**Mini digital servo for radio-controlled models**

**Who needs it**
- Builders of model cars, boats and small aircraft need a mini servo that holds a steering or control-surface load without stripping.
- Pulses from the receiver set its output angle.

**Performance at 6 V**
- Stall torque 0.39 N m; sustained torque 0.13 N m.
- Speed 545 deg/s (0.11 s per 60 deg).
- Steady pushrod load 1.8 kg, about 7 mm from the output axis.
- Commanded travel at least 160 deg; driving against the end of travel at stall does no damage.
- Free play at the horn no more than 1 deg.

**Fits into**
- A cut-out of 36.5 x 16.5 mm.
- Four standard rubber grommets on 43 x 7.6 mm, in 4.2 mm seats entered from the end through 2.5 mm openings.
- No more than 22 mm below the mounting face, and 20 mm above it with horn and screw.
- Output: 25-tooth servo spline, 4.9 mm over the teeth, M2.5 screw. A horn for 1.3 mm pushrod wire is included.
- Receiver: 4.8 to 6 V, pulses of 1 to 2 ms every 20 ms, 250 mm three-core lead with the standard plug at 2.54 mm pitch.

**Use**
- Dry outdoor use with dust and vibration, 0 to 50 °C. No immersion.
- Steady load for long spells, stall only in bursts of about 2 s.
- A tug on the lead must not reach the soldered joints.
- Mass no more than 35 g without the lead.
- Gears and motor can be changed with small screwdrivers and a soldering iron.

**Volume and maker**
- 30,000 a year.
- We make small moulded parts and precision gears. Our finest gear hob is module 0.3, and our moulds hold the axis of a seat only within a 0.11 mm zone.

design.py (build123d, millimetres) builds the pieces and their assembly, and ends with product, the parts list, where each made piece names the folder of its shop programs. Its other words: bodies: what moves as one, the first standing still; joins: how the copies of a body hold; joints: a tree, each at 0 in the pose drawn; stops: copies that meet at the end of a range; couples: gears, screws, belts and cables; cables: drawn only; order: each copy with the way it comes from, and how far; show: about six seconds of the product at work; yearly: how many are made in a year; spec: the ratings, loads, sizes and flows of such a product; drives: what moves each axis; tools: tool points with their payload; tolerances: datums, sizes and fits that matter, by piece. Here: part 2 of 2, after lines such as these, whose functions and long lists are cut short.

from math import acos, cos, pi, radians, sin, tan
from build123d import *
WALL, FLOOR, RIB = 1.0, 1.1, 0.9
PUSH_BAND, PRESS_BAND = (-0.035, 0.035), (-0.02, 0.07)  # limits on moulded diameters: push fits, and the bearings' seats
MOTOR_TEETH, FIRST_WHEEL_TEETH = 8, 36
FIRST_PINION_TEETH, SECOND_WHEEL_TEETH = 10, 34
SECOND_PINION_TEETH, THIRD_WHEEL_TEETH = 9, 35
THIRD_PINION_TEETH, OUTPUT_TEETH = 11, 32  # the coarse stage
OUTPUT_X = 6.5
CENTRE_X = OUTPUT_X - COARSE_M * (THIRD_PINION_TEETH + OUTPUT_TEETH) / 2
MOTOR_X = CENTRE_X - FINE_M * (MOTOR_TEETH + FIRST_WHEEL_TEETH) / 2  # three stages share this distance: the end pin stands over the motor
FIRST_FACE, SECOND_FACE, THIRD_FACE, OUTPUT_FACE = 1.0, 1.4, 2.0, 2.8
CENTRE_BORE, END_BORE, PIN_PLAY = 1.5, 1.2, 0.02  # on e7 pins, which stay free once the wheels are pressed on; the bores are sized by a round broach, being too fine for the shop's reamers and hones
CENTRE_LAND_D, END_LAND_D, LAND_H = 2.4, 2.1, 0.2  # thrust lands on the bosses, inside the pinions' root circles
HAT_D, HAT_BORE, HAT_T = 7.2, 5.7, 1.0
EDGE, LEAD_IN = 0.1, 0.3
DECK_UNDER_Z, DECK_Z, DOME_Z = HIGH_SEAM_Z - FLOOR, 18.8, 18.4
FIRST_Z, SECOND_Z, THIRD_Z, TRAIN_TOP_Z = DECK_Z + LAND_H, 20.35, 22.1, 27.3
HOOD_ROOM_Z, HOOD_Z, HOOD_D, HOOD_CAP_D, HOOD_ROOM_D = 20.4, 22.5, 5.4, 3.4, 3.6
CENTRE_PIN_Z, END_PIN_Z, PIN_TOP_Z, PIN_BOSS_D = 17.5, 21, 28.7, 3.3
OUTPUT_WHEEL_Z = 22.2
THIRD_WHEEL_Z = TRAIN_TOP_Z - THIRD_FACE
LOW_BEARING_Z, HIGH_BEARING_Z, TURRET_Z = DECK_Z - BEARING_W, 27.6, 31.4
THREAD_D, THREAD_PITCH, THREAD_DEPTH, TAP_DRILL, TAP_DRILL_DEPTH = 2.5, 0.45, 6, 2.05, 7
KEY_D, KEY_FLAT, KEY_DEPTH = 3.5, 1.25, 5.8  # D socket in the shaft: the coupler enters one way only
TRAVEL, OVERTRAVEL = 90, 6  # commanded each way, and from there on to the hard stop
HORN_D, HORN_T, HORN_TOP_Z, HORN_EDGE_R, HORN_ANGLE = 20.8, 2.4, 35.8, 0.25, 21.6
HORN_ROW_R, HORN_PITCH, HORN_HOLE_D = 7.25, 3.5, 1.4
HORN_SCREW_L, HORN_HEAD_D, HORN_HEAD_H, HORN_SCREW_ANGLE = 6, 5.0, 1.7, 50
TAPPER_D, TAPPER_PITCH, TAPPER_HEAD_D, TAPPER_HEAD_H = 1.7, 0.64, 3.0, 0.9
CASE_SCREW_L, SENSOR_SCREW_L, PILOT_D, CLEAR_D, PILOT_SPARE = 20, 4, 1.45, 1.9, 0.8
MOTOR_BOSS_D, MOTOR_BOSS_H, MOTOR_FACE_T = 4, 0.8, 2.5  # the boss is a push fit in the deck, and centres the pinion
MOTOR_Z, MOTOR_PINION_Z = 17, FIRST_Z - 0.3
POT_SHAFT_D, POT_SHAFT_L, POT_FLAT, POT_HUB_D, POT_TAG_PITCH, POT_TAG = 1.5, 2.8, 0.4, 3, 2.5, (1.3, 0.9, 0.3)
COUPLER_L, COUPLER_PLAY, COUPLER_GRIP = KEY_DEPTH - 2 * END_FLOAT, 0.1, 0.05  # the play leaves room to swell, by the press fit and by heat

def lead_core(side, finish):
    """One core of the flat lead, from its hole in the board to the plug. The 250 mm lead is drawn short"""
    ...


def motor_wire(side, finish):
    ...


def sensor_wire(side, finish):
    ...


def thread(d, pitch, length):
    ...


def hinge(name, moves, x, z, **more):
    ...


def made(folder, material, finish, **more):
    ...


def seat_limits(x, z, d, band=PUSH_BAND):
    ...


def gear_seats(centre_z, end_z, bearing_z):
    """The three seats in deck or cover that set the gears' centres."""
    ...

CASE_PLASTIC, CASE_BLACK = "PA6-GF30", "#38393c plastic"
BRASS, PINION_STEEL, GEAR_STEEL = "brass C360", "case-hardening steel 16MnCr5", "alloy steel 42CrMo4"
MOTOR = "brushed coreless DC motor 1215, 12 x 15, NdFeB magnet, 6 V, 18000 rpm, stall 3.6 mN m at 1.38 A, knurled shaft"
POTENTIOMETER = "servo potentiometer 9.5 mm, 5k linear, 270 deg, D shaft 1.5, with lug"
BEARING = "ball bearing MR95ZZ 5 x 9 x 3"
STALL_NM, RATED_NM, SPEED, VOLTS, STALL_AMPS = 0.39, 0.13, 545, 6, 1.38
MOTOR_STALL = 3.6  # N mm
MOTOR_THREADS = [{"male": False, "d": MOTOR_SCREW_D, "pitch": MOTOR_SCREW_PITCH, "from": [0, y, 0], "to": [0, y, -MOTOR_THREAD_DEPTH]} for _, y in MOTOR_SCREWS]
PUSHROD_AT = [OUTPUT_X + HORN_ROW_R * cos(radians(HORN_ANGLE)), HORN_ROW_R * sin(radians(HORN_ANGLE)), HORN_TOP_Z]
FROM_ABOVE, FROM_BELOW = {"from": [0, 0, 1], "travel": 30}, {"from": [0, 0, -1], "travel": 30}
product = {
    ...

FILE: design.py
    "pieces": {
        "Middle case": made("middle_case", CASE_PLASTIC, CASE_BLACK),
        "Top cover": made("top_cover", CASE_PLASTIC, CASE_BLACK),
        "Bottom cover": made("bottom_cover", CASE_PLASTIC, CASE_BLACK),
        "Horn": made("horn", "PA6", CASE_BLACK),
        "Label": made("label", "PET", "black plastic"),
        "Motor pinion": made("motor_pinion", BRASS, "brass"),
        "First wheel": made("first_wheel", BRASS, "brass"),
        "First pinion": made("first_pinion", PINION_STEEL, "steel"),
        "Second wheel": made("second_wheel", BRASS, "brass"),
        "Second pinion": made("second_pinion", PINION_STEEL, "steel"),
        "Third wheel": made("third_wheel", GEAR_STEEL, "steel"),
        "Third pinion": made("third_pinion", PINION_STEEL, "steel"),
        "Output gear": made("output_gear", GEAR_STEEL, "steel"),
        "Coupler": made("coupler", "acetal (POM)", "white plastic"),
        "Strain relief": made("strain_relief", "TPE", "black rubber"),
        "Foam pad": made("foam_pad", "foam", "dark grey foam"),
        "Board": made("board", "FR4", "green plastic"),
        "Motor": {"bought": MOTOR, "finish": "nickel", "material": "steel", "grams": 6.8, "threads": MOTOR_THREADS},
        "Motor rotor": {"bought": MOTOR, "finish": "steel", "material": "steel", "grams": 0.7},
        "Motor screw": {"bought": "ISO7045 M1.6x3"},
        "Potentiometer": {"bought": POTENTIOMETER, "finish": "black plastic", "grams": 0.8},
        "Potentiometer shaft": {"bought": POTENTIOMETER, "finish": "brass", "material": "brass", "grams": 0.2},
        "Bearing inner ring": {"bought": BEARING, "finish": "steel", "material": "bearing steel 100Cr6", "grams": 0.25},
        "Bearing outer ring": {"bought": BEARING, "finish": "steel", "material": "bearing steel 100Cr6", "grams": 0.35},
        "Centre pin": {"bought": "hardened and ground steel pin 1.5 e7 x 11.2", "finish": "steel", "material": "bearing steel 100Cr6"},
        "End pin": {"bought": "hardened and ground steel pin 1.2 e7 x 7.7", "finish": "steel", "material": "bearing steel 100Cr6"},
        "Horn screw": {"bought": "binding head screw M2.5 x 6, cross recess, with nylon locking patch", "finish": "blackened steel", "material": "steel", "threads": thread(THREAD_D, THREAD_PITCH, HORN_SCREW_L)},
        "Case screw": {"bought": "thread-forming screw 1.7 x 20, low pan head, cross recess", "finish": "blackened steel", "material": "steel", "threads": thread(TAPPER_D, -TAPPER_PITCH, CASE_SCREW_L)},
        "Sensor screw": {"bought": "thread-forming screw 1.7 x 4, low pan head, cross recess", "finish": "zinc steel", "material": "steel", "threads": thread(TAPPER_D, -TAPPER_PITCH, SENSOR_SCREW_L)},
        "Plug": {"bought": "DC power and signal plug of the servo lead, JR type, 3 poles at 2.54 mm, 6 V 3 A", "finish": "black plastic", "grams": 0.5},
    },
    "tolerances": {
        **{name: {"features": [{"at": [0, 0, FIRST_FACE], "d": bore, "size": "H7"}]}
           for name, bore in (("First pinion", CENTRE_BORE), ("Second pinion", END_BORE), ("Third pinion", CENTRE_BORE))},
        "Middle case": {"features": [*gear_seats(DECK_Z - LEAD_IN, HOOD_Z - 2 * LAND_H, DECK_Z - WALL), seat_limits(MOTOR_X, MOTOR_Z + MOTOR_BOSS_H / 2, MOTOR_BOSS_D)]},
        "Top cover": {"features": gear_seats(PIN_TOP_Z - LEAD_IN, PIN_TOP_Z - LEAD_IN, HIGH_BEARING_Z + WALL)},
        # Socket and coupler are held about their drawn sizes, so that tongue and heel always press, and the coupler grips the potentiometer.
        "Output gear": {"features": [{"at": [0, 0, KEY_DEPTH / 2], "size": list(PUSH_BAND)}]},
        "Coupler": {"features": [{"at": [0, -d / 2, WALL], "size": list(PUSH_BAND)} for d in (KEY_D - COUPLER_PLAY, POT_SHAFT_D - COUPLER_GRIP)]},
    },
    "bodies": {
        "case": ["Middle case-1"],
        "output": ["Output gear-1", "Bearing inner ring-1", "Bearing inner ring-2", "Horn-1", "Horn screw-1", "Coupler-1", "Potentiometer shaft-1"],
        "third gear": ["Third wheel-1", "Third pinion-1"],
        "second gear": ["Second wheel-1", "Second pinion-1"],
        "first gear": ["First wheel-1", "First pinion-1"],
        "rotor": ["Motor rotor-1", "Motor pinion-1"],
    },
    "joins": [
        ["Motor pinion-1", "Motor rotor-1", "press"],
        ["First pinion-1", "First wheel-1", "press"],
        ["Second pinion-1", "Second wheel-1", "press"],
        ["Third pinion-1", "Third wheel-1", "press"],
        ["Horn-1", "Output gear-1", "press"],
        ["Potentiometer shaft-1", "Coupler-1", "press"],
        ["Bearing outer ring-1", "Middle case-1", "press"],
        ["Bearing outer ring-2", "Top cover-1", "press"],
        ["Label-1", "Top cover-1", "glue"],
        ["Foam pad-1", "Bottom cover-1", "glue"],
    ],
    "joints": [
        hinge("output", "output", OUTPUT_X, OUTPUT_WHEEL_Z, range=[-TRAVEL, TRAVEL]),
        hinge("third gear", "third gear", CENTRE_X, THIRD_WHEEL_Z),
        hinge("second gear", "second gear", MOTOR_X, HOOD_Z + HAT_T),
        hinge("first gear", "first gear", CENTRE_X, SECOND_Z),
        hinge("rotor", "rotor", MOTOR_X, MOTOR_Z),
    ],
    # The hard stops lie beyond the commanded range, and well inside the potentiometer's 270 deg.
    "stops": [{"joint": "output", "at": side * (TRAVEL + OVERTRAVEL), "between": ["Output gear-1", "Top cover-1"]} for side in (-1, 1)],
    # Teeth and pins run in grease, which is no piece here
    "couples": [
        {"follows": "third gear", "drive": "output", "ratio": -OUTPUT_TEETH / THIRD_PINION_TEETH, "between": ["Third pinion-1", "Output gear-1"]},
        {"follows": "second gear", "drive": "third gear", "ratio": -THIRD_WHEEL_TEETH / SECOND_PINION_TEETH, "between": ["Second pinion-1", "Third wheel-1"]},
        {"follows": "first gear", "drive": "second gear", "ratio": -SECOND_WHEEL_TEETH / FIRST_PINION_TEETH, "between": ["First pinion-1", "Second wheel-1"]},
        {"follows": "rotor", "drive": "first gear", "ratio": -FIRST_WHEEL_TEETH / MOTOR_TEETH, "between": ["Motor pinion-1", "First wheel-1"]},
    ],
    # 3.6 mN m x 173 x 66%, less 5% for the bridge and its shunt = 0.39 N m at stall; 18000 rpm / 173 = 624 deg/s, of which gear drag may take 79
    "drives": [{"joint": "output", "by": ["Motor-1", "Motor rotor-1"], "rated": RATED_NM, "peak": STALL_NM, "speed": SPEED, "brake": False}],
    # The payload is a pushrod's steady pull in a middle hole of the horn: 18 N, a third of the stall force.
    "tools": [{"on": "Horn-1", "at": PUSHROD_AT, "payload_kg": 1.8}],
    # Rail VS: 4.8 to 6 V from the receiver, 1.38 A at stall, by the lead's red (+) and brown (-) cores to J1; it feeds the bridge.
    # Rail +3V3: regulator U2, 10 mA, for the controller U1 and the potentiometer.
    # Motor: H-bridge Q1 to Q4 (4 A), its high sides switched through Q5 and Q6, by two wires from J2.
    # Overload: the bridge returns through the 50 milliohm shunt R7 to an analogue input of U1, which holds the motor to 0.46 A, the rated torque,
    # after 2 s above it, and shuts the bridge off above 3 A, which a reversal at full speed doesn't reach.
    # Potentiometer: three wires from J3, the wiper through R6 to an analogue input of U1. Command: the orange core, to the interrupt input of U1.
    # U1 is fitted blank and programmed through five test pads (data, clock, VPP, +3V3, ground); its firmware is no part of this design
    # There is no brake and no stop button: cutting the supply stops the motor.
    # The five inner wires are 20 mm long and folded, so that the board lifts out; they are drawn short
    "cables": [
        lead_core(-1, "#f2733c plastic"), lead_core(0, "#d8352a plastic"), lead_core(1, "#4a3a32 plastic"),
        motor_wire(-1, "red plastic"), motor_wire(1, "black plastic"),
        sensor_wire(-1, "black plastic"), sensor_wire(0, "yellow plastic"), sensor_wire(1, "red plastic"),
    ],
    "order": [
        {"put": ["Middle case-1"]},
        {"put": ["Bearing outer ring-1", "Bearing inner ring-1"], **FROM_ABOVE},
        {"group": "motor", "steps": [{"put": ["Motor-1", "Motor rotor-1"]}, {"put": ["Motor pinion-1"], **FROM_ABOVE}]},
        {"put": ["@motor"], **FROM_BELOW},
        {"put": ["Motor screw-1", "Motor screw-2"], **FROM_ABOVE},
        # The potentiometer takes its coupler on the bench, and is set to its middle.
        {"group": "sensor", "steps": [{"put": ["Potentiometer-1", "Potentiometer shaft-1"]}, {"put": ["Coupler-1"], **FROM_ABOVE}]},
        {"put": ["@sensor"], **FROM_BELOW},
        {"put": ["Sensor screw-1"], **FROM_BELOW},
        {"group": "first gear", "steps": [{"put": ["First wheel-1"]}, {"put": ["First pinion-1"], **FROM_ABOVE}]},
        {"put": ["@first gear"], "path": [[1, 0, 0], [0, 0, 20]]},
        {"put": ["Centre pin-1", "End pin-1"], **FROM_ABOVE},
        {"group": "second gear", "steps": [{"put": ["Second wheel-1"]}, {"put": ["Second pinion-1"], **FROM_ABOVE}]},
        {"put": ["@second gear"], **FROM_ABOVE},
        # The output gear slides over the coupler in plain view, flat to flat, which puts its lug at mid-travel.
        {"put": ["Output gear-1"], **FROM_ABOVE},
        {"group": "third gear", "steps": [{"put": ["Third wheel-1"]}, {"put": ["Third pinion-1"], **FROM_BELOW}]},
        {"put": ["@third gear"], **FROM_ABOVE},
        {"group": "top cover", "steps": [{"put": ["Top cover-1"]}, {"put": ["Bearing outer ring-2", "Bearing inner ring-2"], **FROM_BELOW}]},
        {"put": ["@top cover"], **FROM_ABOVE},
        # Wires and lead are soldered on first; the lead comes with its plug crimped and goes in with the board, not piece by piece
        {"put": ["Board-1"], **FROM_BELOW},
        # The slit strain relief is slipped over the lead from the side, and pushed up into its notch.
        {"put": ["Strain relief-1"], "path": [[0, 0, -10], [0, 15, 0]]},
        {"put": ["Plug-1"], "from": [1, 0, 0], "travel": 20},
        {"group": "bottom cover", "steps": [{"put": ["Bottom cover-1"]}, {"put": ["Foam pad-1"], **FROM_ABOVE}]},
        {"put": ["@bottom cover"], **FROM_BELOW},
        {"put": [f"Case screw-{k}" for k in (1, 2, 3, 4)], **FROM_BELOW},
        {"put": ["Label-1"], **FROM_ABOVE},
        {"put": ["Horn-1"], **FROM_ABOVE},
        {"put": ["Horn screw-1"], **FROM_ABOVE},
    ],
    "show": [
        {"move": {"output": 60}, "seconds": 1},
        {"move": {"output": -60}, "seconds": 1.5},
        {"move": {"output": 85}, "seconds": 1.5},
        {"move": {"output": -85}, "seconds": 1.5},
        {"move": {"output": 0}, "seconds": 1},
    ],
    "spec": {
        "grams": 28,
        "volts": VOLTS,
        "watts": round(VOLTS * STALL_AMPS, 1),
        "work": [{"drive": "rotor", "by": "motor", "out": "output", "travel": 2 * TRAVEL, "newtons": 1000 * STALL_NM, "rated": MOTOR_STALL}],
        "loads": [
            {"joint": "output", "newton_metres": STALL_NM},
            {"on": "Horn-1", "newtons": round(1000 * STALL_NM / HORN_ROW_R), "way": [-sin(radians(HORN_ANGLE)), cos(radians(HORN_ANGLE)), 0], "at": PUSHROD_AT},
        ],
    },
}
